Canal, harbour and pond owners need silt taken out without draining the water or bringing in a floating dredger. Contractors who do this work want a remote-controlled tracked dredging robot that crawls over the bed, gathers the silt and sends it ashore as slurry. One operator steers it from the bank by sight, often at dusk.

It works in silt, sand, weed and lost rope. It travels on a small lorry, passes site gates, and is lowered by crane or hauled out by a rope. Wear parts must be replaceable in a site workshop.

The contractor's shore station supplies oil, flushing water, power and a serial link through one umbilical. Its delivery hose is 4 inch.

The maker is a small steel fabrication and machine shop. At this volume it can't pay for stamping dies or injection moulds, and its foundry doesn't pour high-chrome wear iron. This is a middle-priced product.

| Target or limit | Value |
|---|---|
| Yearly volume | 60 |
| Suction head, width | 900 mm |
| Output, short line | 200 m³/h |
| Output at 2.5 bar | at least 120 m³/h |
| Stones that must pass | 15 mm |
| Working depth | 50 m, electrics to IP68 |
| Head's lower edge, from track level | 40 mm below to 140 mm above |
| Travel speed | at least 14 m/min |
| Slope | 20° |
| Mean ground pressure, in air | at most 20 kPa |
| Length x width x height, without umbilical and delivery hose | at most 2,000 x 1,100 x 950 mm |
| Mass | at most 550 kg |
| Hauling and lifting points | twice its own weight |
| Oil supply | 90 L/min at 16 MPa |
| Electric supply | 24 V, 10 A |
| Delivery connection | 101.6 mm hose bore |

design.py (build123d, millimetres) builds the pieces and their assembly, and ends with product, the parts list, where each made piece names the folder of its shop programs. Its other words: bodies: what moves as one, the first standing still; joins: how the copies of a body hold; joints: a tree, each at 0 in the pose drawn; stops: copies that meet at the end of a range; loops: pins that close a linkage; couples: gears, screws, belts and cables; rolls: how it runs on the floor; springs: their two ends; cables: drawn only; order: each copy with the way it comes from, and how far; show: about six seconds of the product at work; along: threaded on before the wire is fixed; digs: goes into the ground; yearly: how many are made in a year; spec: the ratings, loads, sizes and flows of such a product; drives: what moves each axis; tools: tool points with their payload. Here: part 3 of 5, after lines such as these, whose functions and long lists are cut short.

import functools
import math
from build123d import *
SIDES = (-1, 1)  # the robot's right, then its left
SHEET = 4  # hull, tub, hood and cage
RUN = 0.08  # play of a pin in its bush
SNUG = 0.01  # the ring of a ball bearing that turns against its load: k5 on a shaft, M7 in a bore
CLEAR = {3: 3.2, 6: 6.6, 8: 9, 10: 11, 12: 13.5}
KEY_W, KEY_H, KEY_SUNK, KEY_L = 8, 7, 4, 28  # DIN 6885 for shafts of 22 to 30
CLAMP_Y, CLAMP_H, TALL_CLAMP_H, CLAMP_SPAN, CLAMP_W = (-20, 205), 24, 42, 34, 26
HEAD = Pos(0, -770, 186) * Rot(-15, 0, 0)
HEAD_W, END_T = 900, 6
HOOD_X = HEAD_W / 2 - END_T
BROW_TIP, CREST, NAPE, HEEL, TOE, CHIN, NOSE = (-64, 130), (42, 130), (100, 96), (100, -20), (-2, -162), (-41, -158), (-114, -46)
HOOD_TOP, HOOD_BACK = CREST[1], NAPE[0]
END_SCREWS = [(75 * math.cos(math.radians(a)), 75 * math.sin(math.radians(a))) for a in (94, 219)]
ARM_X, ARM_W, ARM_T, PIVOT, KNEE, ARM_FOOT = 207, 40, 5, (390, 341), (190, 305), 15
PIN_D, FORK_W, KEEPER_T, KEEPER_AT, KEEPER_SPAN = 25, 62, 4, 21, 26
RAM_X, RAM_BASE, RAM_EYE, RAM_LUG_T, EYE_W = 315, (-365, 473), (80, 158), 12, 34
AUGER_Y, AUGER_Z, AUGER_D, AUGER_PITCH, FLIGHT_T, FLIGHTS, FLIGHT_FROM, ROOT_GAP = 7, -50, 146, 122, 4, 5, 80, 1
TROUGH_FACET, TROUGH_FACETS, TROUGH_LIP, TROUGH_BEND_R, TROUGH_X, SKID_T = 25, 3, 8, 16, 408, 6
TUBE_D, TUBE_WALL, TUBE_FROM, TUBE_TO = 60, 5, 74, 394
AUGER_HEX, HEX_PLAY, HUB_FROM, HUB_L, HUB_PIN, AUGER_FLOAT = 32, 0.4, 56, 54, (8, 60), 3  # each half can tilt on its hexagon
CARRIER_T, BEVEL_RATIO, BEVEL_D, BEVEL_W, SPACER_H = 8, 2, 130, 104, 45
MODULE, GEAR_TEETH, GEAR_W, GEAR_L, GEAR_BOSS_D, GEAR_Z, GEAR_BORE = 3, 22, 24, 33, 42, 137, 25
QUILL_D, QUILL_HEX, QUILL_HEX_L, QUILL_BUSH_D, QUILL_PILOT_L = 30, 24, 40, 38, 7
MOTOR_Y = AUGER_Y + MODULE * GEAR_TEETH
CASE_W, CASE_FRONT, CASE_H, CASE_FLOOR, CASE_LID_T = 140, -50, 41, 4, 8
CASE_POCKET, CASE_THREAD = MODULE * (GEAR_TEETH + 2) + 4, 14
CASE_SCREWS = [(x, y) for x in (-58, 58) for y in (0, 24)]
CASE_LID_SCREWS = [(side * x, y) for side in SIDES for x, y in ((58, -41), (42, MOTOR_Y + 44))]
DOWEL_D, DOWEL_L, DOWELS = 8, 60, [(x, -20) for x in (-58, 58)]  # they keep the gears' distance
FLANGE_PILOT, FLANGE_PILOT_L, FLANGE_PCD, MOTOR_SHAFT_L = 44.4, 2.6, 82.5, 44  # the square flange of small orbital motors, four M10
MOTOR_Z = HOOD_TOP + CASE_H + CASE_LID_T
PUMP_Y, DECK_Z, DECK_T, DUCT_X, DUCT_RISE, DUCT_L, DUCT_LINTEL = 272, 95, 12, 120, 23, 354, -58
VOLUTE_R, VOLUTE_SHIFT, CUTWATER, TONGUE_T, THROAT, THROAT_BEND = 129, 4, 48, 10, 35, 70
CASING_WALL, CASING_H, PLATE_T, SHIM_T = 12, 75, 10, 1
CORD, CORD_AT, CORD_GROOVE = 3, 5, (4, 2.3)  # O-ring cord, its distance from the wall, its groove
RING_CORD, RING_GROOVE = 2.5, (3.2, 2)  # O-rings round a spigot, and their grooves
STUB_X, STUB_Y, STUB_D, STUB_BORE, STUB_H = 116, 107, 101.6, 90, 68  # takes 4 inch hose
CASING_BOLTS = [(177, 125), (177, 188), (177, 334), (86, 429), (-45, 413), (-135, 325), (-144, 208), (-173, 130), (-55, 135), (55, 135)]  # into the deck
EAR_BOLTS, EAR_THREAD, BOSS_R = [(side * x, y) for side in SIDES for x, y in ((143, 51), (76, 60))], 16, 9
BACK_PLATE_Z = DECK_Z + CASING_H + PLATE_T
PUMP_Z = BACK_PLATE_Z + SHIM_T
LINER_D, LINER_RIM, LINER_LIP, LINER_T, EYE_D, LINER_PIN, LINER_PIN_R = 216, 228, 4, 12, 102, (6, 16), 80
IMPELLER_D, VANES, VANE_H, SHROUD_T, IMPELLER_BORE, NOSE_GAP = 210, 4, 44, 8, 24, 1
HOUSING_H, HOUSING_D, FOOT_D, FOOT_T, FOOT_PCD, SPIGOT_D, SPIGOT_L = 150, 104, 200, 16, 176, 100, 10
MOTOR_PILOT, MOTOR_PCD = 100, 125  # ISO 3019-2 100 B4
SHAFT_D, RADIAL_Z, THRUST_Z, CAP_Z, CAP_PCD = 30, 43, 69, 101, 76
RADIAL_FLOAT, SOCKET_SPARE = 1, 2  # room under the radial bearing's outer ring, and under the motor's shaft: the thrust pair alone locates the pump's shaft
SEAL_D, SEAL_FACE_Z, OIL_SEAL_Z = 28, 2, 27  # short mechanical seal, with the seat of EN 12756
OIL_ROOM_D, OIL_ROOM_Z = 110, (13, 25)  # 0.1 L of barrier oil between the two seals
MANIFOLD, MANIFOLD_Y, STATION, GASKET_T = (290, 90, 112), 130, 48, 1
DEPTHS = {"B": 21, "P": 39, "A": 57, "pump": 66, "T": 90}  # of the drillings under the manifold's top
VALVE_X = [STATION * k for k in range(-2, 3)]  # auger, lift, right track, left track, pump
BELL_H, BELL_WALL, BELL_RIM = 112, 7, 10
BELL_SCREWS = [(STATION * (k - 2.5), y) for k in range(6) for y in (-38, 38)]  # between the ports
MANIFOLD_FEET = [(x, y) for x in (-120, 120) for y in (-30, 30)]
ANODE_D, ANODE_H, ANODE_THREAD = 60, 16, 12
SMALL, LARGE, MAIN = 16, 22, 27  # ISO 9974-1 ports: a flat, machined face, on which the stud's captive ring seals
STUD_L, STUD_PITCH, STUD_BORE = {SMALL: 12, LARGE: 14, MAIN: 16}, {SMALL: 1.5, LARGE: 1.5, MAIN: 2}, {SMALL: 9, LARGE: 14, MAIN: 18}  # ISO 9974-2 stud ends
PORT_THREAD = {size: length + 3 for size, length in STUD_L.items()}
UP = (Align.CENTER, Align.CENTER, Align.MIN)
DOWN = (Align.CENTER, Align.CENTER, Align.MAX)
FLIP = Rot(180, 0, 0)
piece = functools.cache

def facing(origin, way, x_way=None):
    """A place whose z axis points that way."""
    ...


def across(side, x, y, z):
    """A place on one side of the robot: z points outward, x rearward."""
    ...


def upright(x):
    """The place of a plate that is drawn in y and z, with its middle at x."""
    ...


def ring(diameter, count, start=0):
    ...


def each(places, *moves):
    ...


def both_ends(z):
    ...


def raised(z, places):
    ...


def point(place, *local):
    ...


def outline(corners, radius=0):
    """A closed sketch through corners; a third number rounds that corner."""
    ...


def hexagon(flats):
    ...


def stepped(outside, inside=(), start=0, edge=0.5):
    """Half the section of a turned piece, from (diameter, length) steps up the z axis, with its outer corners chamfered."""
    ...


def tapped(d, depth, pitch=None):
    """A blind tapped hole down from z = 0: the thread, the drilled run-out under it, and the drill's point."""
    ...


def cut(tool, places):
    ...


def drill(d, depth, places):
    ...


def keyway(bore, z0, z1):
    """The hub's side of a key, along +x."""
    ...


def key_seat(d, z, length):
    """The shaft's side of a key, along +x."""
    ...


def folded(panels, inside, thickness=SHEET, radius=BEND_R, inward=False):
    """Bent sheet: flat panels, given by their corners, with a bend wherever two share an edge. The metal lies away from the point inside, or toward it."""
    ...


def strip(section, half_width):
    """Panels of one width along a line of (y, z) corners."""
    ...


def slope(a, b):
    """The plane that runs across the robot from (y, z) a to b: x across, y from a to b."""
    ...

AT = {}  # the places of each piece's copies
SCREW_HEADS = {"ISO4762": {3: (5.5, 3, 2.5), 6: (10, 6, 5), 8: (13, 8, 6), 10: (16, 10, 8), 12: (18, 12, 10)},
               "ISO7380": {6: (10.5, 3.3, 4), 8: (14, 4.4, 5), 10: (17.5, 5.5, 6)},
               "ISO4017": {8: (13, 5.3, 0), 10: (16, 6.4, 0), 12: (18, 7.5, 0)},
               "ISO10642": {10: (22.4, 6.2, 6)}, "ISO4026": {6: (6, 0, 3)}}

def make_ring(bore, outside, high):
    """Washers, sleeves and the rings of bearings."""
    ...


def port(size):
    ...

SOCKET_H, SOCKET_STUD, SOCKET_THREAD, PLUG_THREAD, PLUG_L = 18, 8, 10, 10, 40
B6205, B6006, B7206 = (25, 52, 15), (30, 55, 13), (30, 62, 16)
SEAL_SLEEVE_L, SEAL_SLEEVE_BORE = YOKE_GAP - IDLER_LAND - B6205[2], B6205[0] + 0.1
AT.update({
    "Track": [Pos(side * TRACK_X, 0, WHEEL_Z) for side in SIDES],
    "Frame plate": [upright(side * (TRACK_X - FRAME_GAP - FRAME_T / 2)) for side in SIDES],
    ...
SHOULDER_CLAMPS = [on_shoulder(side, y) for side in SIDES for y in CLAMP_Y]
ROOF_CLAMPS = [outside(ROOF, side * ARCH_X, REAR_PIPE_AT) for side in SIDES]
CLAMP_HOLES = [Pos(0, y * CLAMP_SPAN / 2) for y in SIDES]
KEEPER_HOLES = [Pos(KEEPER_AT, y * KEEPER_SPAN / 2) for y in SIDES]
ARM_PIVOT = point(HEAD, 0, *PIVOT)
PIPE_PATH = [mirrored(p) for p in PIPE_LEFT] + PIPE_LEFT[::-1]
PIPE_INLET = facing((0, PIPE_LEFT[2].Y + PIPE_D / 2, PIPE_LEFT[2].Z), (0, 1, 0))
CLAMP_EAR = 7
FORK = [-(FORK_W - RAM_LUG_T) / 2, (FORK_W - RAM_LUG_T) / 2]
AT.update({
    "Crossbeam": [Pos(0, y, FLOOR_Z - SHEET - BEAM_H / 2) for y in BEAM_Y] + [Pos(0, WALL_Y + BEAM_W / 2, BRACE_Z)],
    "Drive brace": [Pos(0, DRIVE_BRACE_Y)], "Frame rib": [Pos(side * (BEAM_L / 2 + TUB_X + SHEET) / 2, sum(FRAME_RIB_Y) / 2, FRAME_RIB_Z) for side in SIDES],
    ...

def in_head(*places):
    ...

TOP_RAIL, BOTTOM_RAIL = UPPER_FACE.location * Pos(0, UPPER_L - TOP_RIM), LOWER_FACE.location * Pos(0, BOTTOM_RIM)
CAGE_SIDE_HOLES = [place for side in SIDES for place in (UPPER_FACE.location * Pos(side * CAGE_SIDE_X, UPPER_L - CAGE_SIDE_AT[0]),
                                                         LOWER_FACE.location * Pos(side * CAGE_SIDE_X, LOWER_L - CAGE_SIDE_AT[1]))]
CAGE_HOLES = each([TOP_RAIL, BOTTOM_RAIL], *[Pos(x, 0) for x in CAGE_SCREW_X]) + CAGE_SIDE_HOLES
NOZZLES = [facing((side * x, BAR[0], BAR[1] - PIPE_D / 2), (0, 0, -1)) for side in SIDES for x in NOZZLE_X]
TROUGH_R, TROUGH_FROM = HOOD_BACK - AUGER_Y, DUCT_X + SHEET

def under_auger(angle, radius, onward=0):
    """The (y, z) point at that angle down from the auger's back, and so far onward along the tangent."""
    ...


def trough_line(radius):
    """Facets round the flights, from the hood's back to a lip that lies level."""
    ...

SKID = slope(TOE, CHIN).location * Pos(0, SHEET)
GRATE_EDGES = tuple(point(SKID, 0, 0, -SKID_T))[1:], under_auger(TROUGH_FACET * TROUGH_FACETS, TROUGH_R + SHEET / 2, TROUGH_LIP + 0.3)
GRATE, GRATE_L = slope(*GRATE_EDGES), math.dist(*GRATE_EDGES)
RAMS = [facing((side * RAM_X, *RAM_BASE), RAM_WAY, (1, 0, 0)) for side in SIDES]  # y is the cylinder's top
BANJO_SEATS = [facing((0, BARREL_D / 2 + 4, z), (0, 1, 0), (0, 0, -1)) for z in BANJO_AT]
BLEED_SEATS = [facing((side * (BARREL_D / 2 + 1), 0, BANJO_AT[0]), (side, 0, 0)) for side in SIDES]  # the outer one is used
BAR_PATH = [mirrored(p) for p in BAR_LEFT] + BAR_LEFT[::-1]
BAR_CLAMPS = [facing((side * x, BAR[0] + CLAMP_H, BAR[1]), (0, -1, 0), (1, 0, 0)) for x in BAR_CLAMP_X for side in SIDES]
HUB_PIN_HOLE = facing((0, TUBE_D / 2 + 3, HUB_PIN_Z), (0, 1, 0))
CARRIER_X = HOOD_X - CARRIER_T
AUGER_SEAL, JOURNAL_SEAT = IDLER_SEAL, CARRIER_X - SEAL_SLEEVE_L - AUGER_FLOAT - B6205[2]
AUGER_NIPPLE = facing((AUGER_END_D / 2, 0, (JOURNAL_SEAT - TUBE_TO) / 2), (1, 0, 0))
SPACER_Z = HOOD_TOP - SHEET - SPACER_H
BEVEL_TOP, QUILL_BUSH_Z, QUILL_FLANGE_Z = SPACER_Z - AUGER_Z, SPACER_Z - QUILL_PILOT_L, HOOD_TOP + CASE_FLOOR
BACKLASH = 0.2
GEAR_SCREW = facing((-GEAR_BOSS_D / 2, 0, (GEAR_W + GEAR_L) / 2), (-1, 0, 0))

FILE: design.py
@piece
def toothed():
    """Involute spur teeth, 20 degrees."""
    pitch_r, pressure = MODULE * GEAR_TEETH / 2, math.radians(20)
    base, tip, root = pitch_r * math.cos(pressure), pitch_r + MODULE, pitch_r - 1.25 * MODULE
    involute = lambda r: math.tan(math.acos(min(base / r, 1))) - math.acos(min(base / r, 1))
    half = lambda r: (math.pi * MODULE / 2 - BACKLASH) / (2 * pitch_r) + involute(pitch_r) - involute(r)
    flank = lambda r, way: (r * math.cos(half(r)), way * r * math.sin(half(r)))
    radii = [base + (tip - base) * k / 5 for k in range(6)]
    with BuildSketch() as tooth:
        with BuildLine():
            for way in SIDES:
                Spline(*[flank(r, way) for r in radii])
            ThreePointArc(flank(tip, -1), (tip, 0), flank(tip, 1))
            Polyline(flank(base, -1), flank(root - 1, -1), flank(root - 1, 1), flank(base, 1))
        make_face()
    with BuildSketch() as wheel:
        Circle(root)
        with PolarLocations(0, GEAR_TEETH):
            add(tooth.sketch)
    return wheel.face()


@piece
def make_gear():
    """On the motor's shaft"""
    with BuildPart() as gear:
        extrude(toothed(), GEAR_W)
        drill(GEAR_BOSS_D - 4, GEAR_W, [Pos(0, 0, GEAR_W)])
        revolve(stepped([(GEAR_BOSS_D, GEAR_L)], [(GEAR_BORE, GEAR_L)]), Axis.Z)
        keyway(GEAR_BORE, 0, GEAR_L)
        drill(6, GEAR_BOSS_D / 2, [GEAR_SCREW])
    return gear.part


QUILL_JOURNAL_L, QUILL_NOSE = GEAR_Z - QUILL_BUSH_Z, (20, HOOD_TOP + CASE_H - GEAR_Z - GEAR_W - 0.5)  # the nose stops it under the lid


@piece
def make_quill():
    """Pinion, journal and hexagon in one, hardened: 200 N m press the hexagon's flats with 52 MPa"""
    with BuildPart() as quill:
        extrude(toothed(), GEAR_W)
        revolve(stepped([(QUILL_D - RUN, QUILL_JOURNAL_L + GEAR_W - 1), (QUILL_NOSE[0], QUILL_NOSE[1] + 1)], start=-QUILL_JOURNAL_L), Axis.Z)
        extrude(Pos(0, 0, -QUILL_JOURNAL_L) * hexagon(QUILL_HEX), -QUILL_HEX_L)
    return quill.part


def case_outline():
    x, rear = CASE_W / 2, MOTOR_Y + 52
    return outline([(-x, CASE_FRONT, 4), (x, CASE_FRONT, 4), (x, 34, 8), (51, 58, 12), (51, rear, 8), (-51, rear, 8), (-51, 58, 12), (-x, 34, 8)])


@piece
def make_gear_case():
    """Filled with grease; gearbox, spacer, hood, case, lid and motor are bedded on each other in flange sealant."""
    with BuildPart() as case:
        extrude(case_outline(), CASE_H)
        with BuildSketch(Plane.XY.offset(CASE_H)):
            with Locations((0, (AUGER_Y + MOTOR_Y) / 2)):
                SlotCenterToCenter(MOTOR_Y - AUGER_Y, CASE_POCKET, rotation=90)
        extrude(amount=CASE_FLOOR - CASE_H, mode=Mode.SUBTRACT)
        drill(QUILL_BUSH_D, CASE_FLOOR, [Pos(0, AUGER_Y, CASE_FLOOR)])
        drill(CLEAR[8], CASE_H, [Pos(x, y, CASE_H) for x, y in CASE_SCREWS])
        drill(DOWEL_D, CASE_H, [Pos(x, y, CASE_H) for x, y in DOWELS])
        cut(tapped(6, CASE_THREAD), [Pos(x, y, CASE_H) for x, y in CASE_LID_SCREWS])
    return case.part


FLANGE_HOLES = ring(FLANGE_PCD, 4, 45)


@piece
def make_case_lid():
    with BuildPart() as lid:
        with BuildSketch():
            add(case_outline())
            with Locations((0, MOTOR_Y)):
                Circle(FLANGE_PILOT / 2 + 0.1, mode=Mode.SUBTRACT)
            with Locations(*CASE_SCREWS):
                Circle(CLEAR[8] / 2, mode=Mode.SUBTRACT)
            with Locations(*CASE_LID_SCREWS):
                Circle(CLEAR[6] / 2, mode=Mode.SUBTRACT)
            with Locations(*DOWELS):
                Circle(DOWEL_D / 2, mode=Mode.SUBTRACT)
        extrude(amount=CASE_LID_T)
        with Locations(*each([Pos(0, MOTOR_Y, 0) * FLIP], *FLANGE_HOLES)):
            CounterSinkHole(CLEAR[10] / 2, SCREW_HEADS["ISO10642"][10][0] / 2, counter_sink_angle=90)
    return lid.part


AUGER_MOTOR_H, AUGER_MOTOR_D = 131, 106
AUGER_PORTS = [Pos(x, 68, 84) for x in (-13, 13)]
# Two relief valves and the drain's check valve. They point forward of the stubs, which leaves room for delivery hoses of 126 mm outside and their clamps
MOTOR_VALVE_TURN = 22
MOTOR_VALVES = [Rot(0, 0, -side * MOTOR_VALVE_TURN) * facing((side * AUGER_MOTOR_D / 2, 0, z), (side, 0, 0)) for side, z in ((-1, 30), (-1, 62), (1, 30))]


@piece
def make_auger_motor():
    with BuildPart() as motor:
        revolve(stepped([(FLANGE_PILOT, FLANGE_PILOT_L), (AUGER_MOTOR_D - 12, 44), (AUGER_MOTOR_D - 4, 36), (AUGER_MOTOR_D - 8, 3), (AUGER_MOTOR_D, 30), (AUGER_MOTOR_D - 3, 2), (AUGER_MOTOR_D, AUGER_MOTOR_H - 115)],
                        [(32.2, 75 + FLANGE_PILOT_L), (70, 20), (0, AUGER_MOTOR_H - 99), (26, 4)], -FLANGE_PILOT_L, 1.5), Axis.Z)
        with BuildSketch():
            RectangleRounded(86, 86, 14)
            Circle(20, mode=Mode.SUBTRACT)
        extrude(amount=16)
        with Locations((0, -55, 0)):
            Box(84, 30, 29, align=UP)
        with Locations((0, 62, 50)):
            Box(56, 40, 34, align=UP)
        with Locations(*raised(AUGER_MOTOR_H, ring(76, 7, 10))):
            Cylinder(6.5, 5, align=UP)
        with Locations(*MOTOR_VALVES):
            Cylinder(11, 14, align=DOWN)
        drill(7, 4, raised(AUGER_MOTOR_H + 5, ring(76, 7, 10)))
        drill(10, 15, [FLIP * hole for hole in FLANGE_HOLES])
        cut(port(SMALL), AUGER_PORTS)
    return motor.part


@piece
def make_motor_valve():
    with BuildPart() as valve:
        extrude(hexagon(17), 7)
        revolve(stepped([(11, 13)], edge=1.5), Axis.Z)
    return valve.part


@piece
def make_auger_rotor():
    shoulder = GEAR_Z + GEAR_L - MOTOR_Z
    with BuildPart() as rotor:
        revolve(stepped([(GEAR_BORE - 0.04, MOTOR_SHAFT_L + shoulder), (32, 75.1 - shoulder), (69, 19.8)], start=-MOTOR_SHAFT_L), Axis.Z)
        extrude(key_seat(GEAR_BORE, shoulder - 17, 32), KEY_H)
    return rotor.part


# ---------------------------------------------------------------- slurry pump

NOTCH_R = 15  # the wall's bend round the two front screws
FRONT_VOLUTE, REAR_VOLUTE = (0, PUMP_Y - VOLUTE_SHIFT), (0, PUMP_Y + VOLUTE_SHIFT)


def polar(centre, radius, angle):
    return tuple(Vector(centre) + Vector(radius, 0).rotate(Axis.Z, angle))[:2]


def channel(a, b, grow):
    """The band between two (x, y, radius) circles."""
    way, lean = Vector(b[:2]) - Vector(a[:2]), math.degrees(math.acos((a[2] - b[2]) / math.dist(a[:2], b[:2])))
    edge = lambda c, turn: tuple(Vector(c[:2]) + way.normalized().rotate(Axis.Z, turn * lean) * (c[2] + grow))[:2]
    with BuildSketch() as sketch:
        add(outline([edge(a, 1), edge(b, 1), edge(b, -1), edge(a, -1)]))
        for x, y, r in (a, b):
            with Locations((x, y)):
                Circle(r + grow)
    return sketch.face()


def rounded(face, radius):
    """With its inside corners filled to that radius."""
    return Face(face.outer_wire().offset_2d(radius).offset_2d(-radius))


def volutes(grow):
    """A double volute. The front half feeds the right outlet; the rear half feeds the left one, by a channel that runs outside the front half's tongue."""
    stub, outer, turn, leave = STUB_BORE / 2 + 1, VOLUTE_R + TONGUE_T + THROAT, 34, -25
    with BuildSketch() as plan:
        with Locations(FRONT_VOLUTE):
            Circle(outer + grow)
        add(outline([FRONT_VOLUTE] + [polar(FRONT_VOLUTE, 2 * outer, angle) for angle in (leave, CUTWATER)]), mode=Mode.INTERSECT)
        with Locations(FRONT_VOLUTE):
            Circle(VOLUTE_R + grow)
        add(channel((*REAR_VOLUTE, VOLUTE_R), (*polar(FRONT_VOLUTE, outer - THROAT_BEND, CUTWATER), THROAT_BEND), grow))
        add(channel((STUB_X, PUMP_Y - 72, stub), (STUB_X, STUB_Y, stub), grow))
        add(channel((stub - STUB_X - turn, PUMP_Y - 92, turn), (-STUB_X, STUB_Y, stub), grow))
    return plan.face()


def tongue(centre, start, sweep_by):
    with BuildLine() as line:
        CenterArc(centre, VOLUTE_R + TONGUE_T / 2, start, sweep_by)
    with BuildSketch() as sketch:
        SlotArc(line.edge(), TONGUE_T)
    return sketch.face()


@piece
def wetted():
    """The volutes' plan, with the two cutwaters."""
    with BuildSketch() as plan:
        add(rounded(volutes(0), NOTCH_R))
        add(tongue(FRONT_VOLUTE, CUTWATER, -120), mode=Mode.SUBTRACT)
        add(tongue(REAR_VOLUTE, CUTWATER + 180, -CUTWATER), mode=Mode.SUBTRACT)
    return Face(rounded(plan.face(), TONGUE_T / 2 - 1).outer_wire().offset_2d(-12).offset_2d(12))


def cord_line(offset=0):
    return rounded(volutes(CORD_AT + offset), NOTCH_R - CORD_AT - offset)


@piece
def casing_outline():
    with BuildSketch() as plan:
        add(volutes(CASING_WALL))
        with Locations(*CASING_BOLTS, *EAR_BOLTS):
            Circle(BOSS_R)
    return rounded(plan.face(), 6)


CASING_TOP = DECK_Z + CASING_H
HOOD_SLOPE = slope(CREST, NAPE)
DRAFT = 1.5


def casing_room(stock=0):
    with BuildPart() as room:
        extrude(Pos(0, 0, CASING_TOP + stock) * wetted(), CASING_WALL - CASING_H - stock, taper=DRAFT)
        split(bisect_by=HOOD_SLOPE.offset(3 + CASING_WALL))
        fillet({edge for floor in room.faces().filter_by(lambda f: f.normal_at().Z < -0.5) for edge in floor.edges()}, 4)
    return room.part


def casing_body(stock=0):
    """The bowl, open at the top; its outlets' floors slope up over the hood. With stock, as it is cast."""
    with BuildPart() as bowl:
        extrude(Pos(0, 0, CASING_TOP + stock) * casing_outline(), -CASING_H - 2 * stock, taper=DRAFT)
        split(bisect_by=HOOD_SLOPE.offset(3))
        add(casing_room(stock), mode=Mode.SUBTRACT)
    return bowl.part


@piece
def make_pump_casing():
    """Cast steel, hardened except at its four tapped ears; both faces and the liner's seat are ground afterwards. The back plate is drawn down on it metal to metal, over a cord in the groove."""
    width, depth = CORD_GROOVE
    with BuildPart() as casing:
        add(casing_body())
        extrude(Pos(0, 0, CASING_TOP) * (cord_line(width / 2) - cord_line(-width / 2)), -depth, mode=Mode.SUBTRACT)
        drill(LINER_D, 20, [Pos(0, PUMP_Y, DECK_Z + 15)])
        drill(LINER_RIM + 1, LINER_LIP, [Pos(0, PUMP_Y, DECK_Z + LINER_LIP)])
        with Locations((0, PUMP_Y, DECK_Z + LINER_LIP)):
            Cone(LINER_D / 2 + 1, LINER_D / 2, 1, align=UP, mode=Mode.SUBTRACT)
        drill(CLEAR[8], CASING_H, [Pos(x, y, CASING_TOP) for x, y in CASING_BOLTS])
        cut(tapped(8, EAR_THREAD), [Pos(x, y, CASING_TOP) for x, y in EAR_BOLTS])
    return casing.part


@piece
def make_casing_seal():
    """O-ring cord, spliced to the groove's length"""
    line = cord_line().outer_wire()
    with BuildPart() as seal:
        with BuildSketch(Plane(origin=line @ 0, z_dir=line % 0)):
            Circle(CORD / 2)
        sweep(path=line)
    return seal.part


LINER_SEAL, LINER_GROOVE_Z, LINER_PIN_L = LINER_D - 2 * RING_GROOVE[1], LINER_LIP + 2.5, 6


@piece
def make_liner():
    """An O-ring seals it in the casing, and a pin in the deck keeps it from turning"""
    land = LINER_D - 0.2
    with BuildPart() as liner:
        revolve(stepped([(LINER_RIM, LINER_LIP), (land, LINER_GROOVE_Z - LINER_LIP), (LINER_SEAL, RING_GROOVE[0]), (land, LINER_T - LINER_GROOVE_Z - RING_GROOVE[0])], [(EYE_D, LINER_T)]), Axis.Z)
        cut(Solid.make_cylinder((LINER_PIN[0] + 0.5) / 2, LINER_PIN_L + 1), [Pos(LINER_PIN_R, 0)])
    return liner.part


FOOT_HOLES = ring(FOOT_PCD, 6)


def back_plate_blank(bore):
    with BuildPart() as plate:
        with BuildSketch():
            add(casing_outline())
            with Locations(*CASING_BOLTS, *EAR_BOLTS):
                Circle(CLEAR[8] / 2, mode=Mode.SUBTRACT)
            with Locations((-STUB_X, STUB_Y), (STUB_X, STUB_Y)):
                Circle(STUB_BORE / 2 + 3.2, mode=Mode.SUBTRACT)
            with Locations((0, PUMP_Y)):
                Circle(bore / 2, mode=Mode.SUBTRACT)
                with Locations(*FOOT_HOLES):
                    Circle(8 / 2, mode=Mode.SUBTRACT)
        extrude(amount=-PLATE_T)
    return plate.part


SPIGOT_BORE = SPIGOT_D + 0.1


@piece
def make_back_plate():
    with BuildPart() as plate:
        add(back_plate_blank(SPIGOT_BORE))
        with Locations((0, PUMP_Y)):
            Cone(SPIGOT_BORE / 2, SPIGOT_BORE / 2 + 1, 1, align=DOWN, mode=Mode.SUBTRACT)
    return plate.part


@piece
def make_foot_shim():
    """Steel leaves, chosen to give the impeller its gap over the liner; one comes out as they wear"""
    with BuildPart() as shim:
        with BuildSketch():
            Circle(FOOT_D / 2)
            Circle(SPIGOT_D / 2 + 0.5, mode=Mode.SUBTRACT)
            with Locations(*FOOT_HOLES):
                Circle(CLEAR[8] / 2, mode=Mode.SUBTRACT)
        extrude(amount=-SHIM_T)
    return shim.part


@piece
def make_hose_stub():
    rib, groove = (STUB_D, 9), (STUB_D - 4, 6)
    with BuildPart() as stub:
        revolve(stepped([(STUB_BORE + 6, 6), (STUB_D, STUB_H - 45), groove, rib, groove, rib, groove, rib], [(STUB_BORE, STUB_H + 6)], -6), Axis.Z)
    return stub.part


@piece
def make_pump_deck():
    with BuildPart() as deck:
        with BuildSketch():
            add(outline([(-166, HOOD_BACK), (166, HOOD_BACK), (189, 118, 12), (189, 339, 12), (90, 442, 12), (-50, 425, 12), (-147, 331, 12), (-156, 210, 12), (-187, 128, 12)]))
            with Locations((0, PUMP_Y)):
                Circle(EYE_D / 2 + 4, mode=Mode.SUBTRACT)
            with Locations((LINER_PIN_R, PUMP_Y)):
                Circle(LINER_PIN[0] / 2, mode=Mode.SUBTRACT)
            with Locations(*CASING_BOLTS):
                Circle(8 / 2, mode=Mode.SUBTRACT)
        extrude(amount=-DECK_T)
    return deck.part


DUCT_TOP = DECK_Z - DECK_T
DUCT_FLOOR = slope(under_auger(90 - DUCT_RISE, TROUGH_R), under_auger(90 - DUCT_RISE, TROUGH_R, -DUCT_L))  # it leaves the trough on a tangent
DUCT_END_H = (DUCT_TOP - DUCT_FLOOR.from_local_coords((0, DUCT_L)).Z) / DUCT_FLOOR.z_dir.Z


@piece
def make_suction_duct():
    """Its floor is the middle of the trough, where the flights bring the spoil. The holes drain the pocket over its roof"""
    on_floor, tongue_l, start = lambda *at: DUCT_FLOOR.from_local_coords(at), -DUCT_FLOOR.to_local_coords(Vector(0, *GRATE_EDGES[1])).Y - 0.1, 40
    panels = [[on_floor(x, run) for x, run in ((10 - DUCT_X, -tongue_l), (DUCT_X - 10, -tongue_l), (DUCT_X, start), (DUCT_X, DUCT_L), (-DUCT_X, DUCT_L), (-DUCT_X, start))]]
    for x in (-DUCT_X, DUCT_X):
        panels.append([on_floor(x, start), on_floor(x, DUCT_L), on_floor(x, DUCT_L, DUCT_END_H), (x, HOOD_BACK, DUCT_TOP), *[(x, *at) for at in trough_line(TROUGH_R)[1:3]], on_floor(x, start, 8)])
    with BuildPart() as duct:
        add(folded(panels, (0, PUMP_Y, DUCT_TOP)))
        drill(30, SHEET, [across(side, TROUGH_FROM, HOOD_BACK + 22, 42) for side in SIDES])
    return duct.part

@piece
def make_duct_roof():
    """Its apron hangs below the hood's back, so that the pump draws only from the lowest 75 mm"""
    with BuildPart() as roof:
        add(folded(strip([(HOOD_BACK, DUCT_LINTEL), (HOOD_BACK, 0), (PUMP_Y - EYE_D / 2 - 9, DUCT_TOP)], DUCT_X), (0, PUMP_Y, 0), inward=True))
    return roof.part


@piece
def make_duct_end():
    top, x = DUCT_END_H - SHEET * math.tan(math.radians(DUCT_RISE)), DUCT_X + SHEET / 2
    with BuildPart() as end:
        extrude(Plane.XZ * outline([(-x, top), (-x, -SHEET / 2, 7), (x, -SHEET / 2, 7), (x, top)]), -SHEET)
    return end.part


IMPELLER_Z = DECK_Z + LINER_T + NOSE_GAP
IMPELLER_H, IMPELLER_HUB_D, IMPELLER_HUB_L = VANE_H + SHROUD_T + 4, 50, 32
BALANCE_D, BALANCE_HOLES = 6, raised(VANE_H + SHROUD_T, ring(84, VANES, -40))  # they take the pressure off the seal


def impeller_body(stock=0):
    """An open wheel, whose swept vanes hang from the shroud. With stock, as it is cast."""
    with BuildPart() as wheel:
        with Locations((0, 0, VANE_H)):
            Cone(IMPELLER_D / 2 + stock, IMPELLER_D / 2 + stock + 0.2, SHROUD_T, align=UP) if stock else Cylinder(IMPELLER_D / 2, SHROUD_T, align=UP)
        with BuildSketch(Plane.XY.offset(VANE_H)):
            with PolarLocations(0, VANES):
                add(vane())
        extrude(amount=-VANE_H - stock, taper=DRAFT)
        for z, length in ((VANE_H, IMPELLER_H - IMPELLER_HUB_L - VANE_H - stock), (VANE_H + SHROUD_T, IMPELLER_H - VANE_H - SHROUD_T + stock)):
            with BuildSketch(Plane.XY.offset(z)):
                Circle(IMPELLER_HUB_D / 2)
            extrude(amount=length, taper=2 * DRAFT)
        fillet([edge for face in wheel.faces().filter_by(Plane.XY) for wire in face.inner_wires() for edge in wire.edges()], 2.5)
    return wheel.part


def vane():
    with BuildLine() as line:
        RadiusArc((44, 0), (0, IMPELLER_D / 2 - 8), -70)
    with BuildSketch() as sketch:
        SlotArc(line.edge(), 12)
    return sketch.face()


@piece
def make_impeller():
    """Cast steel, machined soft and hardened; bore, hub and vane tips are ground afterwards"""
    # Last of all it is balanced on a mandrel to ISO 21940 G6.3 (110 g mm at 2375 r/min), by grinding the shroud's back
    with BuildPart() as impeller:
        add(impeller_body())
        drill(IMPELLER_BORE, IMPELLER_H, [Pos(0, 0, IMPELLER_H)])
        drill(BALANCE_D, SHROUD_T, BALANCE_HOLES)
        keyway(IMPELLER_BORE, IMPELLER_H - IMPELLER_HUB_L, IMPELLER_H)
    return impeller.part


MOTOR_HOLES, CAP_HOLES = ring(MOTOR_PCD, 4, 45), ring(CAP_PCD, 4, 45)
HOUSING_TAPS = [(raised(HOUSING_H, MOTOR_HOLES), 10, 15), (raised(CAP_Z, CAP_HOLES), 6, 12)]
HEAD_FLANGE_R, HEAD_FLANGE_T, SPOT_FACE = 78, 24, 18
HOUSING_BORE = [(50, 12), (43, 8), (34, OIL_SEAL_Z - 10), (40, 7), (49, RADIAL_Z - RADIAL_FLOAT - OIL_SEAL_Z - 7), (B6006[1], THRUST_Z - RADIAL_Z + RADIAL_FLOAT),
                (B7206[1], CAP_Z - THRUST_Z), (90, HOUSING_H - 10 - CAP_Z), (MOTOR_PILOT, 10)]
SPIGOT_SEAL, SPIGOT_GROOVE_Z = SPIGOT_D - 2 * RING_GROOVE[1], -7.2
OIL_PLUGS, OIL_PLUG_THREAD, OIL_WAY_L = [Rot(0, 0, turn) * Pos(73.5, 0, 28.5) * Rot(0, 65, 0) for turn in (45, 225)], 10, 24  # to fill the oil chamber, and to see whether water has come in
GREASE_BOSS, GREASE_THREAD = Rot(0, 0, 135) * facing((HOUSING_D / 2, 0, THRUST_Z - 7), (1, 0, 0)), 8  # between the bearings


def oil_room():
    low, high = OIL_ROOM_Z
    return Solid.revolve(Plane.XZ * outline([(0, low), (OIL_ROOM_D / 2, low, 4), (OIL_ROOM_D / 2, high, 4), (0, high)]), 360, Axis.Z)


def housing_body():
    """Foot, cone, ribbed barrel and eight-sided head, parted through its axis."""
    r, neck = HOUSING_D / 2, HOUSING_H - HEAD_FLANGE_T
    section = [(0, -SPIGOT_L), (SPIGOT_D / 2 - 1, -SPIGOT_L), (SPIGOT_D / 2, 1 - SPIGOT_L), (SPIGOT_D / 2, 0), (FOOT_D / 2, 0), (FOOT_D / 2, FOOT_T + 1, 2), (77, FOOT_T + 5, 3),
               (70, FOOT_T + 20, 10), (r, FOOT_T + 36, 12), (r, neck - 8, 6), (HEAD_FLANGE_R - 8, neck), (0, neck)]
    with BuildPart() as body:
        revolve(Plane.XZ * outline(section), Axis.Z)
        with BuildSketch(Plane.XY.offset(neck)):
            RegularPolygon(HEAD_FLANGE_R, 8)
        extrude(amount=HEAD_FLANGE_T)
        with BuildSketch(Plane.XY.offset(FOOT_T + 6)):
            with PolarLocations(0, 4):
                add(outline([(0, -9), (r + 13, -5, 3), (r + 13, 5, 3), (0, 9)]))
        extrude(amount=neck - FOOT_T - 6)
    return body.part


@piece
def make_bearing_housing():
    with BuildPart() as housing:
        add(housing_body())
        revolve(stepped([(2 * FOOT_D, SPIGOT_L + HOUSING_H)], HOUSING_BORE, -SPIGOT_L), Axis.Z, mode=Mode.INTERSECT)
        add(oil_room(), mode=Mode.SUBTRACT)
        cut(make_ring(SPIGOT_SEAL, SPIGOT_D + 2, RING_GROOVE[0]), [Pos(0, 0, SPIGOT_GROOVE_Z)])
        drill(9, OIL_WAY_L + 1, each(OIL_PLUGS, Pos(0, 0, 1)))
        drill(10, OIL_PLUG_THREAD + 1, each(OIL_PLUGS, Pos(0, 0, 1)))
        drill(5, HOUSING_D / 2, [GREASE_BOSS])
        drill(6, GREASE_THREAD, [GREASE_BOSS])
        drill(CLEAR[8], FOOT_T, raised(FOOT_T, FOOT_HOLES))
        drill(SPOT_FACE, 10, raised(FOOT_T + 10, FOOT_HOLES))
        for places, d, depth in HOUSING_TAPS:
            cut(tapped(d, depth), places)
    return housing.part


@piece
def make_oil_plug():
    with BuildPart() as plug:
        revolve(stepped([(10, 8)], start=-9), Axis.Z)
        extrude(Pos(0, 0, -1) * hexagon(5), -4, mode=Mode.SUBTRACT)
    return plug.part


SHOULDER_Z = IMPELLER_Z + IMPELLER_H - PUMP_Z
SHAFT_FOOT, SHAFT_TOP, SOCKET_L, LOCKNUT_T, SHAFT_THREAD = SHOULDER_Z - IMPELLER_HUB_L + 1, HOUSING_H - 9, 37, 7, 18
RUN_OUT, RUN_OUT_D = facing((21, 0, SHAFT_TOP - SOCKET_L + 6), (1, 0, 0)), 10  # the keyway's tool ends its stroke in this hole


@piece
def make_pump_shaft():
    """Keyed end for the impeller, seal seat, M30 x 1.5, bearing seat, and a keyed socket for the motor"""
    thread = RADIAL_Z - LOCKNUT_T - 1
    with BuildPart() as shaft:
        revolve(stepped([(IMPELLER_BORE - 0.04, IMPELLER_HUB_L - 1), (SEAL_D, thread - SHOULDER_Z), (SHAFT_D, RADIAL_Z - thread), (SHAFT_D + SNUG, CAP_Z - RADIAL_Z),
                         (37, 2), (42, SHAFT_TOP - CAP_Z - 2)],
                        [(0, SHAFT_TOP - SHAFT_FOOT - SOCKET_L), (25, SOCKET_L)], SHAFT_FOOT), Axis.Z)
        keyway(25, RUN_OUT.position.Z, SHAFT_TOP)
        drill(RUN_OUT_D, 12, [RUN_OUT])
        extrude(key_seat(IMPELLER_BORE, SHOULDER_Z - IMPELLER_HUB_L / 2, KEY_L), KEY_H, mode=Mode.SUBTRACT)
        cut(tapped(8, SHAFT_THREAD), [Pos(0, 0, SHAFT_FOOT) * FLIP])
    return shaft.part


@piece
def make_bearing_spacer():
    length = THRUST_Z - RADIAL_Z - B6006[2]
    with BuildPart() as spacer:
        revolve(stepped([(37, length)], [(SHAFT_D + 0.1, length)]), Axis.Z)
    return spacer.part


@piece
def make_bearing_cap():
    with BuildPart() as cap:
        with BuildSketch():
            Circle(44.8)
            Circle(27.5, mode=Mode.SUBTRACT)
            with Locations(*CAP_HOLES):
                Circle(CLEAR[6] / 2, mode=Mode.SUBTRACT)
        extrude(amount=SHEET)
    return cap.part


PUMP_MOTOR_H, PUMP_MOTOR_FLANGE = 104, 12
MOTOR_SEAL_Z = -2.6
PRESSURE_PORT, RETURN_PORT = Pos(-6, 18, PUMP_MOTOR_H), Pos(-16, 62, 82)
DRAIN_PORT = facing((-52, 8, 60), (-1, 0, 0))


@piece
def make_pump_motor():
    """Eight-sided flange, barrel with a sloping cap, port block, and the boss of the make-up valve."""
    valve_end, plug = facing((54, -28, 104), (0, -1, 0)), facing((-48, -12, 86), (-1, -0.25, 0))
    with BuildPart() as motor:
        revolve(stepped([(MOTOR_PILOT - 0.05, 8), (120, PUMP_MOTOR_FLANGE), (96, 10), (88, PUMP_MOTOR_H - 22)], [(25.2, 26), (64, 56), (0, PUMP_MOTOR_H - 74)], -8, 4), Axis.Z)
        with BuildSketch():
            add(outline([tuple(corner.position)[:2] for corner in ring(2 * HEAD_FLANGE_R, 8)], 12))
            Circle(MOTOR_PILOT / 2, mode=Mode.SUBTRACT)
        extrude(amount=PUMP_MOTOR_FLANGE)
        cut(make_ring(SPIGOT_SEAL, MOTOR_PILOT + 2, RING_GROOVE[0]), [Pos(0, 0, MOTOR_SEAL_Z - RING_GROOVE[0] / 2)])
        with BuildSketch(Plane.YZ):
            add(outline([(-34, PUMP_MOTOR_H - 2), (-28, PUMP_MOTOR_H + 6, 5), (-2, PUMP_MOTOR_H + 18, 3), (-2, PUMP_MOTOR_H - 2)]))
        extrude(amount=19, both=True)
        with Locations((0, 55, 50)):
            Box(68, 54, 32, align=UP)
        with Locations(facing((38, 2, 94), (1, 0, 0.6))):
            Cylinder(14, 50)
        with Locations(valve_end):
            Cylinder(11, 32, align=DOWN)
        drill(13, 8, [valve_end])
        with Locations(DRAIN_PORT, plug):
            Cylinder(13, 16, align=DOWN)
        cut(Solid.extrude(hexagon(10), (0, 0, -5)), [plug])
        cut(port(SMALL), [DRAIN_PORT])
        drill(CLEAR[10], PUMP_MOTOR_FLANGE, raised(PUMP_MOTOR_FLANGE, MOTOR_HOLES))
        cut(port(MAIN), [PRESSURE_PORT, RETURN_PORT])
    return motor.part


@piece
def make_pump_rotor():
    foot = SHAFT_TOP - HOUSING_H - SOCKET_L + SOCKET_SPARE
    with BuildPart() as rotor:
        revolve(stepped([(24.96, 18.1 - foot), (63, 55.8)], start=foot), Axis.Z)
        extrude(key_seat(25, foot + 20, 28), KEY_H)
    return rotor.part


ELBOW_H, TEE_H, TEE_L = 104, 90, 60
ELBOW_MOUTH = Pos(0, 0, ELBOW_H) * Rot(0, -90, 0) * Pos(0, 0, 66)


@piece
def make_elbow():
    with BuildPart() as elbow:
        with BuildLine():
            FilletPolyline((0, 0, 0), (0, 0, ELBOW_H), point(ELBOW_MOUTH, 0, 0, -28), radius=36)
        with BuildSketch():
            Circle(10)
        sweep()
        revolve(stepped([(MAIN, STUD_L[MAIN]), (28, 22)], start=-STUD_L[MAIN]), Axis.Z)
        extrude(hexagon(32), 12)
        with Locations(ELBOW_MOUTH):
            Cylinder(15, 32, align=DOWN)
    return elbow.part


@piece
def make_tee():
    with BuildPart() as tee:
        revolve(stepped([(MAIN, STUD_L[MAIN]), (28, 14), (24, TEE_H - 30), (28, 30)], start=-STUD_L[MAIN]), Axis.Z)
        extrude(hexagon(32), 12)
        with Locations(facing((0, 0, TEE_H), (1, 0, 0))):
            Cylinder(9, 2 * TEE_L)
        with Locations(*[facing((side * TEE_L, 0, TEE_H), (side, 0, 0)) for side in SIDES]):
            Cylinder(13, 34, align=DOWN)
    return tee.part


AUGER = HEAD * Pos(0, AUGER_Y, AUGER_Z)
AUGER_SIDES = [AUGER * facing((0, 0, 0), (side, 0, 0), (0, 0, 1)) for side in SIDES]
PUMP, AUGER_MOTOR = in_head(Pos(0, PUMP_Y, PUMP_Z), Pos(0, MOTOR_Y, MOTOR_Z))
PUMP_MOTOR = PUMP * Pos(0, 0, HOUSING_H)
GEAR_TURN = Rot(0, 0, 180 / GEAR_TEETH)
QUILL, GEAR = in_head(Pos(0, AUGER_Y, GEAR_Z), Pos(0, MOTOR_Y, GEAR_Z) * GEAR_TURN)
PINS = ([facing((side * ARM_X, ARM_PIVOT.Y, ARM_PIVOT.Z), (-side, 0, 0), (0, 1, 0)) for side in SIDES]
        + [facing((side * RAM_X, *RAM_BASE), (side, 0, 0), (0, 0, -1)) for side in SIDES]
        + in_head(*[facing((side * RAM_X, *RAM_EYE), (side, 0, 0), (0, 0, -1)) for side in SIDES]))
ARM_ENDS = in_head(*[across(side, ARM_X, *PIVOT) for side in SIDES])
BANJOS = [ram * seat * Rot(0, 0, side * turn) for side, ram in zip(SIDES, RAMS) for seat, turn in zip(BANJO_SEATS, (70, 35))]
PIPE_ENDS = [facing(path[k], path[k] - path[near]) for path in (PIPE_PATH, [point(HEAD, *p) for p in BAR_PATH]) for k, near in ((0, 1), (-1, -2))]
PIPE_ENDS.append(PIPE_INLET * Pos(0, 0, 45))
CLAMPS = SHOULDER_CLAMPS + in_head(*BAR_CLAMPS)
AT.update({
    "Hood": [HEAD], "Cage": [HEAD], "Skid": in_head(SKID), "Floor grate": in_head(GRATE.location),
    "Trough": in_head(*[Pos(side * (TROUGH_FROM + TROUGH_X) / 2, 0) for side in SIDES]), "Trough end": in_head(*[upright(side * (TROUGH_X + SHEET / 2)) for side in SIDES]),
    "Floor strip": in_head(*[slope(HEEL, TOE).location * Pos(side * (TROUGH_X + HOOD_X) / 2, SHEET) for side in SIDES]),
    "End plate": in_head(*[upright(side * (HOOD_X + END_T / 2)) for side in SIDES]),
    "Cage rail": in_head(*each([TOP_RAIL, BOTTOM_RAIL], Pos(0, 0, -SHEET))), "Cage screw": in_head(*CAGE_HOLES),
    "Arm side": in_head(*[upright(side * (ARM_X + way * (ARM_W - ARM_T) / 2)) for side in SIDES for way in SIDES]),
    "Arm top": in_head(*[Pos(side * ARM_X, 0) for side in SIDES]), "Arm under": in_head(*[Pos(side * ARM_X, 0) for side in SIDES]),
    "Arm boss": ARM_ENDS, "Arm bush": each(ARM_ENDS, *both_ends(ARM_W / 2)),
    "Rod lug": in_head(*[upright(side * (RAM_X + x)) for side in SIDES for x in FORK]),
    "Pin": PINS, "Keeper": each(PINS, Pos(0, 0, FORK_W / 2)), "Keeper screw": each(PINS, *raised(FORK_W / 2 + KEEPER_T, KEEPER_HOLES)),
    "Cylinder": RAMS, "Piston rod": RAMS, "Rod eye": RAMS, "Banjo": BANJOS, "Bleed screw": [ram * seat for ram, seat in zip(RAMS, BLEED_SEATS)],
    "Spray bar": [HEAD], "Nozzle": in_head(*NOZZLES), "Bar post": in_head(*BAR_CLAMPS), "Pipe end": PIPE_ENDS,
    "Clamp base": CLAMPS[:6], "Clamp cap": each(CLAMPS[:6], Pos(0, 0, CLAMP_H)) + each(ROOF_CLAMPS, Pos(0, 0, TALL_CLAMP_H)),
    "End clamp base": CLAMPS[6:], "End clamp cap": each(CLAMPS[6:], Pos(0, 0, CLAMP_H)),
    "Clamp screw": each(CLAMPS, *raised(CLAMP_H + CLAMP_EAR, CLAMP_HOLES)),
    # The auger turns down at the front and sweeps rearward: the right-hand flights, on the robot's left, then feed to the middle like the others
    "Right flight": [AUGER_SIDES[1] * Pos(0, 0, FLIGHT_FROM + k * AUGER_PITCH / 2) * Rot(0, 0, 180 * k) for k in range(FLIGHTS)],
    "Left flight": [AUGER_SIDES[0] * Pos(0, 0, FLIGHT_FROM + k * AUGER_PITCH / 2) * Rot(0, 0, 180 * k) for k in range(FLIGHTS)],
    "Auger tube": each(AUGER_SIDES, Pos(0, 0, TUBE_FROM)), "Auger hub": each(AUGER_SIDES, Pos(0, 0, HUB_FROM)), "Auger end": each(AUGER_SIDES, Pos(0, 0, TUBE_TO)),
    "Journal": each(AUGER_SIDES, Pos(0, 0, JOURNAL_SEAT)),
    "Auger inner ring": each(AUGER_SIDES, Pos(0, 0, JOURNAL_SEAT)), "Auger outer ring": each(AUGER_SIDES, Pos(0, 0, JOURNAL_SEAT)),
    "Auger seal": each(AUGER_SIDES, Pos(0, 0, JOURNAL_SEAT + B6205[2] + AUGER_FLOAT)), "Auger nipple": each(AUGER_SIDES, Pos(0, 0, TUBE_TO) * AUGER_NIPPLE),
    "Hub pin": each(AUGER_SIDES, Pos(0, 0, HUB_FROM) * HUB_PIN_HOLE * Pos(0, 0, -(TUBE_D + 6 + HUB_PIN[1]) / 2)),
    "Journal plate": in_head(*[upright(side * (CARRIER_X + CARRIER_T / 2)) for side in SIDES]),
    "Cage tab": in_head(*[hole * Pos(0, 0, -SHEET) * Rot(0, 0, 180 * (hole.position.X < 0)) for hole in CAGE_SIDE_HOLES]),
    "End screw": in_head(*[across(side, HEAD_W / 2, y, z) for side in SIDES for y, z in END_SCREWS]),
    "Bevel box": [AUGER], "Bevel output": AUGER_SIDES[1:], "Bevel input": [AUGER], "Gearbox spacer": in_head(Pos(0, 0, SPACER_Z)),
    "Quill": [QUILL], "Quill bush": in_head(Pos(0, AUGER_Y, QUILL_FLANGE_Z)),
    "Key": [PUMP * Pos(IMPELLER_BORE / 2 - KEY_SUNK, 0, SHOULDER_Z - IMPELLER_HUB_L / 2)],
    "Gear": [GEAR], "Gear screw": [GEAR * GEAR_SCREW * Pos(0, 0, (GEAR_BORE - GEAR_BOSS_D) / 2 + 8)],
    "Dowel": in_head(*[Pos(x, y, MOTOR_Z - DOWEL_L) for x, y in DOWELS]),
    "End washer": [PUMP * Pos(0, 0, SHOULDER_Z - IMPELLER_HUB_L) * FLIP],
    "Gear case": in_head(Pos(0, 0, HOOD_TOP)), "Case lid": in_head(Pos(0, 0, HOOD_TOP + CASE_H)),
    "Case screw": in_head(*[Pos(x, y, MOTOR_Z) for x, y in CASE_SCREWS]), "Case lid screw": in_head(*[Pos(x, y, MOTOR_Z) for x, y in CASE_LID_SCREWS]),
    "Auger motor": [AUGER_MOTOR], "Motor valve": each([AUGER_MOTOR], *MOTOR_VALVES), "Auger rotor": [AUGER_MOTOR * GEAR_TURN],
    "Auger motor screw": each([AUGER_MOTOR * FLIP], *raised(CASE_LID_T, FLANGE_HOLES)),
    "Pump deck": in_head(Pos(0, 0, DECK_Z)), "Suction duct": [HEAD], "Duct roof": [HEAD], "Duct end": in_head(DUCT_FLOOR.location * Pos(0, DUCT_L)),
    "Pump casing": [HEAD], "Casing seal": in_head(Pos(0, 0, CASING_TOP - CORD_GROOVE[1] / 2)), "Back plate": in_head(Pos(0, 0, BACK_PLATE_Z)),
    "Liner": in_head(Pos(0, PUMP_Y, DECK_Z)), "Liner seal": in_head(Pos(0, PUMP_Y, DECK_Z + LINER_GROOVE_Z + RING_GROOVE[0] / 2)),
    "Liner pin": in_head(Pos(LINER_PIN_R, PUMP_Y, DECK_Z + LINER_PIN_L - LINER_PIN[1])),
    "Hose stub": in_head(*[Pos(side * STUB_X, STUB_Y, BACK_PLATE_Z) for side in SIDES]),
    "Casing screw": in_head(*[Pos(x, y, BACK_PLATE_Z) for x, y in CASING_BOLTS]), "Ear screw": in_head(*[Pos(x, y, BACK_PLATE_Z) for x, y in EAR_BOLTS]),
    "Impeller": in_head(Pos(0, PUMP_Y, IMPELLER_Z)), "Bearing housing": [PUMP], "Pump shaft": [PUMP],
    "Oil plug": each([PUMP], *OIL_PLUGS), "Grease nipple": [PUMP * GREASE_BOSS], "Spigot seal": [PUMP * Pos(0, 0, SPIGOT_GROOVE_Z + RING_GROOVE[0] / 2)],
    "Foot shim": [PUMP], "Housing screw": each([PUMP], *raised(FOOT_T, FOOT_HOLES)),
    "Seal seat": [PUMP * Pos(0, 0, SEAL_FACE_Z)], "Seal cup": [PUMP * Pos(0, 0, SEAL_FACE_Z)], "Oil seal": [PUMP * Pos(0, 0, OIL_SEAL_Z)],
    "Seal head": [PUMP * Pos(0, 0, SHOULDER_Z)], "Seal bellows": [PUMP * Pos(0, 0, SHOULDER_Z)],
    "Locknut": [PUMP * Pos(0, 0, RADIAL_Z - LOCKNUT_T)],
    "Radial inner ring": [PUMP * Pos(0, 0, RADIAL_Z)], "Radial outer ring": [PUMP * Pos(0, 0, RADIAL_Z)],
    "Bearing spacer": [PUMP * Pos(0, 0, RADIAL_Z + B6006[2])],
    "Thrust inner ring": each([PUMP], Pos(0, 0, THRUST_Z), Pos(0, 0, THRUST_Z + B7206[2])), "Thrust outer ring": each([PUMP], Pos(0, 0, THRUST_Z), Pos(0, 0, THRUST_Z + B7206[2])),
    "Bearing cap": [PUMP * Pos(0, 0, CAP_Z)], "Cap screw": each([PUMP], *raised(CAP_Z + SHEET, CAP_HOLES)),
    "Pump motor": [PUMP_MOTOR], "Pump rotor": [PUMP_MOTOR], "Motor seal": [PUMP_MOTOR * Pos(0, 0, MOTOR_SEAL_Z)],
    "Pump motor screw": each([PUMP_MOTOR], *raised(PUMP_MOTOR_FLANGE, MOTOR_HOLES)),
    "Elbow": [PUMP_MOTOR * PRESSURE_PORT], "Tee": [PUMP_MOTOR * RETURN_PORT],
})
AT["Shaft screw"] = each(AT["End washer"], Pos(0, 0, 3))
AT["Seal sleeve"] += each(AUGER_SIDES, Pos(0, 0, CARRIER_X - SEAL_SLEEVE_L))


# ---------------------------------------------------------------- valves and controls

BLOCK_L, BLOCK_W, BLOCK_H = MANIFOLD
BELL_THREAD, FOOT_THREAD, BRANCH_D, LEAD_IN = 13, 16, 12, (1.5, 2.8)


def side_port(x, way, level):
    return facing((x, way * BLOCK_W / 2, BLOCK_H - DEPTHS[level]), (0, way, 0))


def end_port(way, level):
    return facing((way * BLOCK_L / 2, 0, BLOCK_H - DEPTHS[level]), (way, 0, 0))


WORK_PORTS = [side_port(x, way, level) for x, way in zip(VALVE_X, (-1, 1, 1, -1)) for level in "AB"]
MAIN_PORTS = [end_port(1, "P"), end_port(1, "T"), side_port(VALVE_X[4], -1, "pump")]
RETURN_PORTS = [end_port(-1, "T"), side_port(VALVE_X[1], -1, "T")]  # the pump motor's oil goes straight to tank
PLUGGED_PORT = end_port(-1, "P")
PORTS = {SMALL: WORK_PORTS + [PLUGGED_PORT], LARGE: RETURN_PORTS, MAIN: MAIN_PORTS}
BLOCK_ANODE = side_port(VALVE_X[4] - 12, 1, "A")
# The coils' socket seals on the milled front face; its leads pass through two drillings that come up under the bell
WIRE_WAY_D, WIRE_WAY_IN, WIRE_WAY_Y, WIRE_WAY_DOWN = 14, 25, 8, 15
BLOCK_SOCKET = facing((-BLOCK_L / 2, WIRE_WAY_Y, BLOCK_H - WIRE_WAY_DOWN), (-1, 0, 0))
WIRE_RISER = Pos(WIRE_WAY_IN - BLOCK_L / 2, WIRE_WAY_Y, BLOCK_H)
WIRE_WAYS = [(BLOCK_SOCKET, WIRE_WAY_D, WIRE_WAY_IN), (WIRE_RISER, WIRE_WAY_D, WIRE_WAY_DOWN + WIRE_WAY_D / 2 + 1)]
# Drillings: (mouth, diameter, depth). Pressure comes to the pump's valve first; a branch, drilled from both ends, goes on to the four small ones, round their necks
DRILLINGS = ([(place, STUD_BORE[size], BLOCK_W / 2) for size, places in PORTS.items() for place in places if place.position.Y]
             + [(MAIN_PORTS[0], STUD_BORE[MAIN], BLOCK_L / 2 - VALVE_X[4]), (MAIN_PORTS[0], BRANCH_D, BLOCK_L / 2 + STATION / 4), (PLUGGED_PORT, BRANCH_D, BLOCK_L / 2 - STATION / 4 + 2),
                (MAIN_PORTS[1], STUD_BORE[MAIN], BLOCK_L / 2 - VALVE_X[1]), (RETURN_PORTS[0], STUD_BORE[MAIN], BLOCK_L / 2 + VALVE_X[1] + 2)])
# Cavities: the O-ring's cone (ISO 6149-1), the thread (size, pitch, depth), the depth of its core, and the sealing bores (diameter, depth)
FOUR_WAY = {"cone": (23.8, 2.4), "thread": (22, 1.5, 14), "core": 24, "bores": [(19, 45.5), (17.5, 62), (16, 72)], "ring": (19.3, 2.2)}
TWO_WAY = {"cone": (35.4, 3.1), "thread": (33, 2, 19), "core": 49, "bores": [(25, 76)], "ring": (29.6, 2.9)}
CAVITIES = [(FOUR_WAY, VALVE_X[:4]), (TWO_WAY, VALVE_X[4:])]
CONE_ANGLE = 15


def cavity(cone, thread, core, bores, **_):
    """Each sealing bore begins with a lead-in for the cartridge's O-ring."""
    (mouth, seat), (d, pitch, length) = cone, thread
    throat = mouth / 2 - seat * math.tan(math.radians(CONE_ANGLE))
    corners, depth = [(0, 0), (mouth / 2, 0), (throat, seat), (d / 2, seat), (d / 2, length), ((d - pitch) / 2, length), ((d - pitch) / 2, core)], core
    for bore, floor in bores:
        corners += [((bore + LEAD_IN[0]) / 2, depth), (bore / 2, depth + LEAD_IN[1]), (bore / 2, floor)]
        depth = floor
    return Solid.revolve(Plane.XZ * outline([(r, -z) for r, z in dict.fromkeys(corners + [(0, depth)])]), 360, Axis.Z)


@piece
def make_manifold():
    """All six faces are milled. The small cavities' noses open down into the tank gallery"""
    with BuildPart() as block:
        Box(*MANIFOLD, align=UP)
        for sizes, stations in CAVITIES:
            cut(cavity(**sizes), [Pos(x, 0, BLOCK_H) for x in stations])
        drill(BRANCH_D, DEPTHS["T"], [Pos(x, 0, BLOCK_H) for x in VALVE_X[:4]])
        for place, d, depth in DRILLINGS + WIRE_WAYS:
            drill(d, depth, [place])
        cut(tapped(16, SOCKET_THREAD, 1.5), [BLOCK_SOCKET])
        for size, places in PORTS.items():
            cut(tapped(size, PORT_THREAD[size], STUD_PITCH[size]), places)
        cut(tapped(6, BELL_THREAD), [Pos(x, y, BLOCK_H) for x, y in BELL_SCREWS])
        cut(tapped(8, FOOT_THREAD), [Pos(x, y, 0) * FLIP for x, y in MANIFOLD_FEET])
        cut(tapped(8, ANODE_THREAD), [BLOCK_ANODE])
    return block.part


@piece
def make_valve():
    """A four-way cartridge: a land with its O-ring between each two ports, and two coils on its stem"""
    (top, _), (middle, _), (nose, _) = FOUR_WAY["bores"]
    with BuildPart() as valve:
        revolve(stepped([(nose - 0.05, 6), (12, 13), (middle - 0.05, 4), (13, 15.5), (top - 0.05, 5.5), (14, 14.5), (FOUR_WAY["thread"][0], 9.5), (FOUR_WAY["ring"][0], 3),
                         (27, 8), (36, 36), (30, 2), (36, 36), (20, 8)], start=-71), Axis.Z)
    return valve.part


@piece
def make_pump_valve():
    """A two-way cartridge, shut without current: in at the side, out at the nose"""
    with BuildPart() as valve:
        revolve(stepped([(TWO_WAY["bores"][0][0] - 0.05, 5), (22, 35), (TWO_WAY["thread"][0], 13), (TWO_WAY["ring"][0], 4), (38, 10), (36, 50), (20, 8)], start=-57), Axis.Z)
    return valve.part


@piece
def make_port_plug():
    with BuildPart() as plug:
        revolve(stepped([(SMALL, STUD_L[SMALL]), (22, 5)], start=-STUD_L[SMALL]), Axis.Z)
        extrude(Pos(0, 0, 5) * hexagon(8), -7, mode=Mode.SUBTRACT)
    return plug.part


REGULATOR_L = 42


@piece
def make_regulator():
    """Screwed between a port and its hose. It holds the outgoing flow whatever the load, and lets the returning oil pass"""
    with BuildPart() as regulator:
        revolve(stepped([(SMALL, STUD_L[SMALL]), (21, REGULATOR_L)], start=-STUD_L[SMALL], edge=1), Axis.Z)
        extrude(hexagon(24), REGULATOR_L)
        drill(6, REGULATOR_L + STUD_L[SMALL], [Pos(0, 0, REGULATOR_L)])
        cut(port(SMALL), [Pos(0, 0, REGULATOR_L)])
    return regulator.part


ANODE_WEB = 6


@piece
def make_anode():
    """Zinc, on a bare patch of the aluminium that it guards"""
    with BuildPart() as anode:
        revolve(stepped([(ANODE_D, ANODE_H)], [(CLEAR[8], ANODE_WEB), (18, ANODE_H - ANODE_WEB)], edge=2), Axis.Z)
    return anode.part


BELL_ROOM = (BLOCK_L - 34, 46)


def bell_room(stock=0):
    with BuildPart() as room:
        with BuildSketch(Plane.XY.offset(-stock)):
            RectangleRounded(*[size + 2 * stock * math.tan(math.radians(DRAFT)) for size in BELL_ROOM], 12)
        extrude(amount=BELL_H - BELL_WALL + stock, taper=DRAFT)
        fillet(room.edges().group_by(Axis.Z)[-1], 3)
    return room.part


def bell_body(stock=0):
    """With stock, as it is cast."""
    length, width = BELL_ROOM
    with BuildPart() as bell:
        with BuildSketch(Plane.XY.offset(-stock)):
            RectangleRounded(BLOCK_L, BLOCK_W, 8)
        extrude(amount=BELL_RIM + stock, taper=DRAFT)
        with BuildSketch():
            RectangleRounded(length + 2 * BELL_WALL, width + 2 * BELL_WALL, 12 + BELL_WALL)
        extrude(amount=BELL_H, taper=DRAFT)
        fillet(bell.edges().group_by(Axis.Z)[-1], BELL_WALL + 3)
        fillet(bell.faces().filter_by(Plane.XY).sort_by(Axis.Z)[1].inner_wires()[0].edges(), 2.5)
        add(bell_room(stock), mode=Mode.SUBTRACT)
    return bell.part
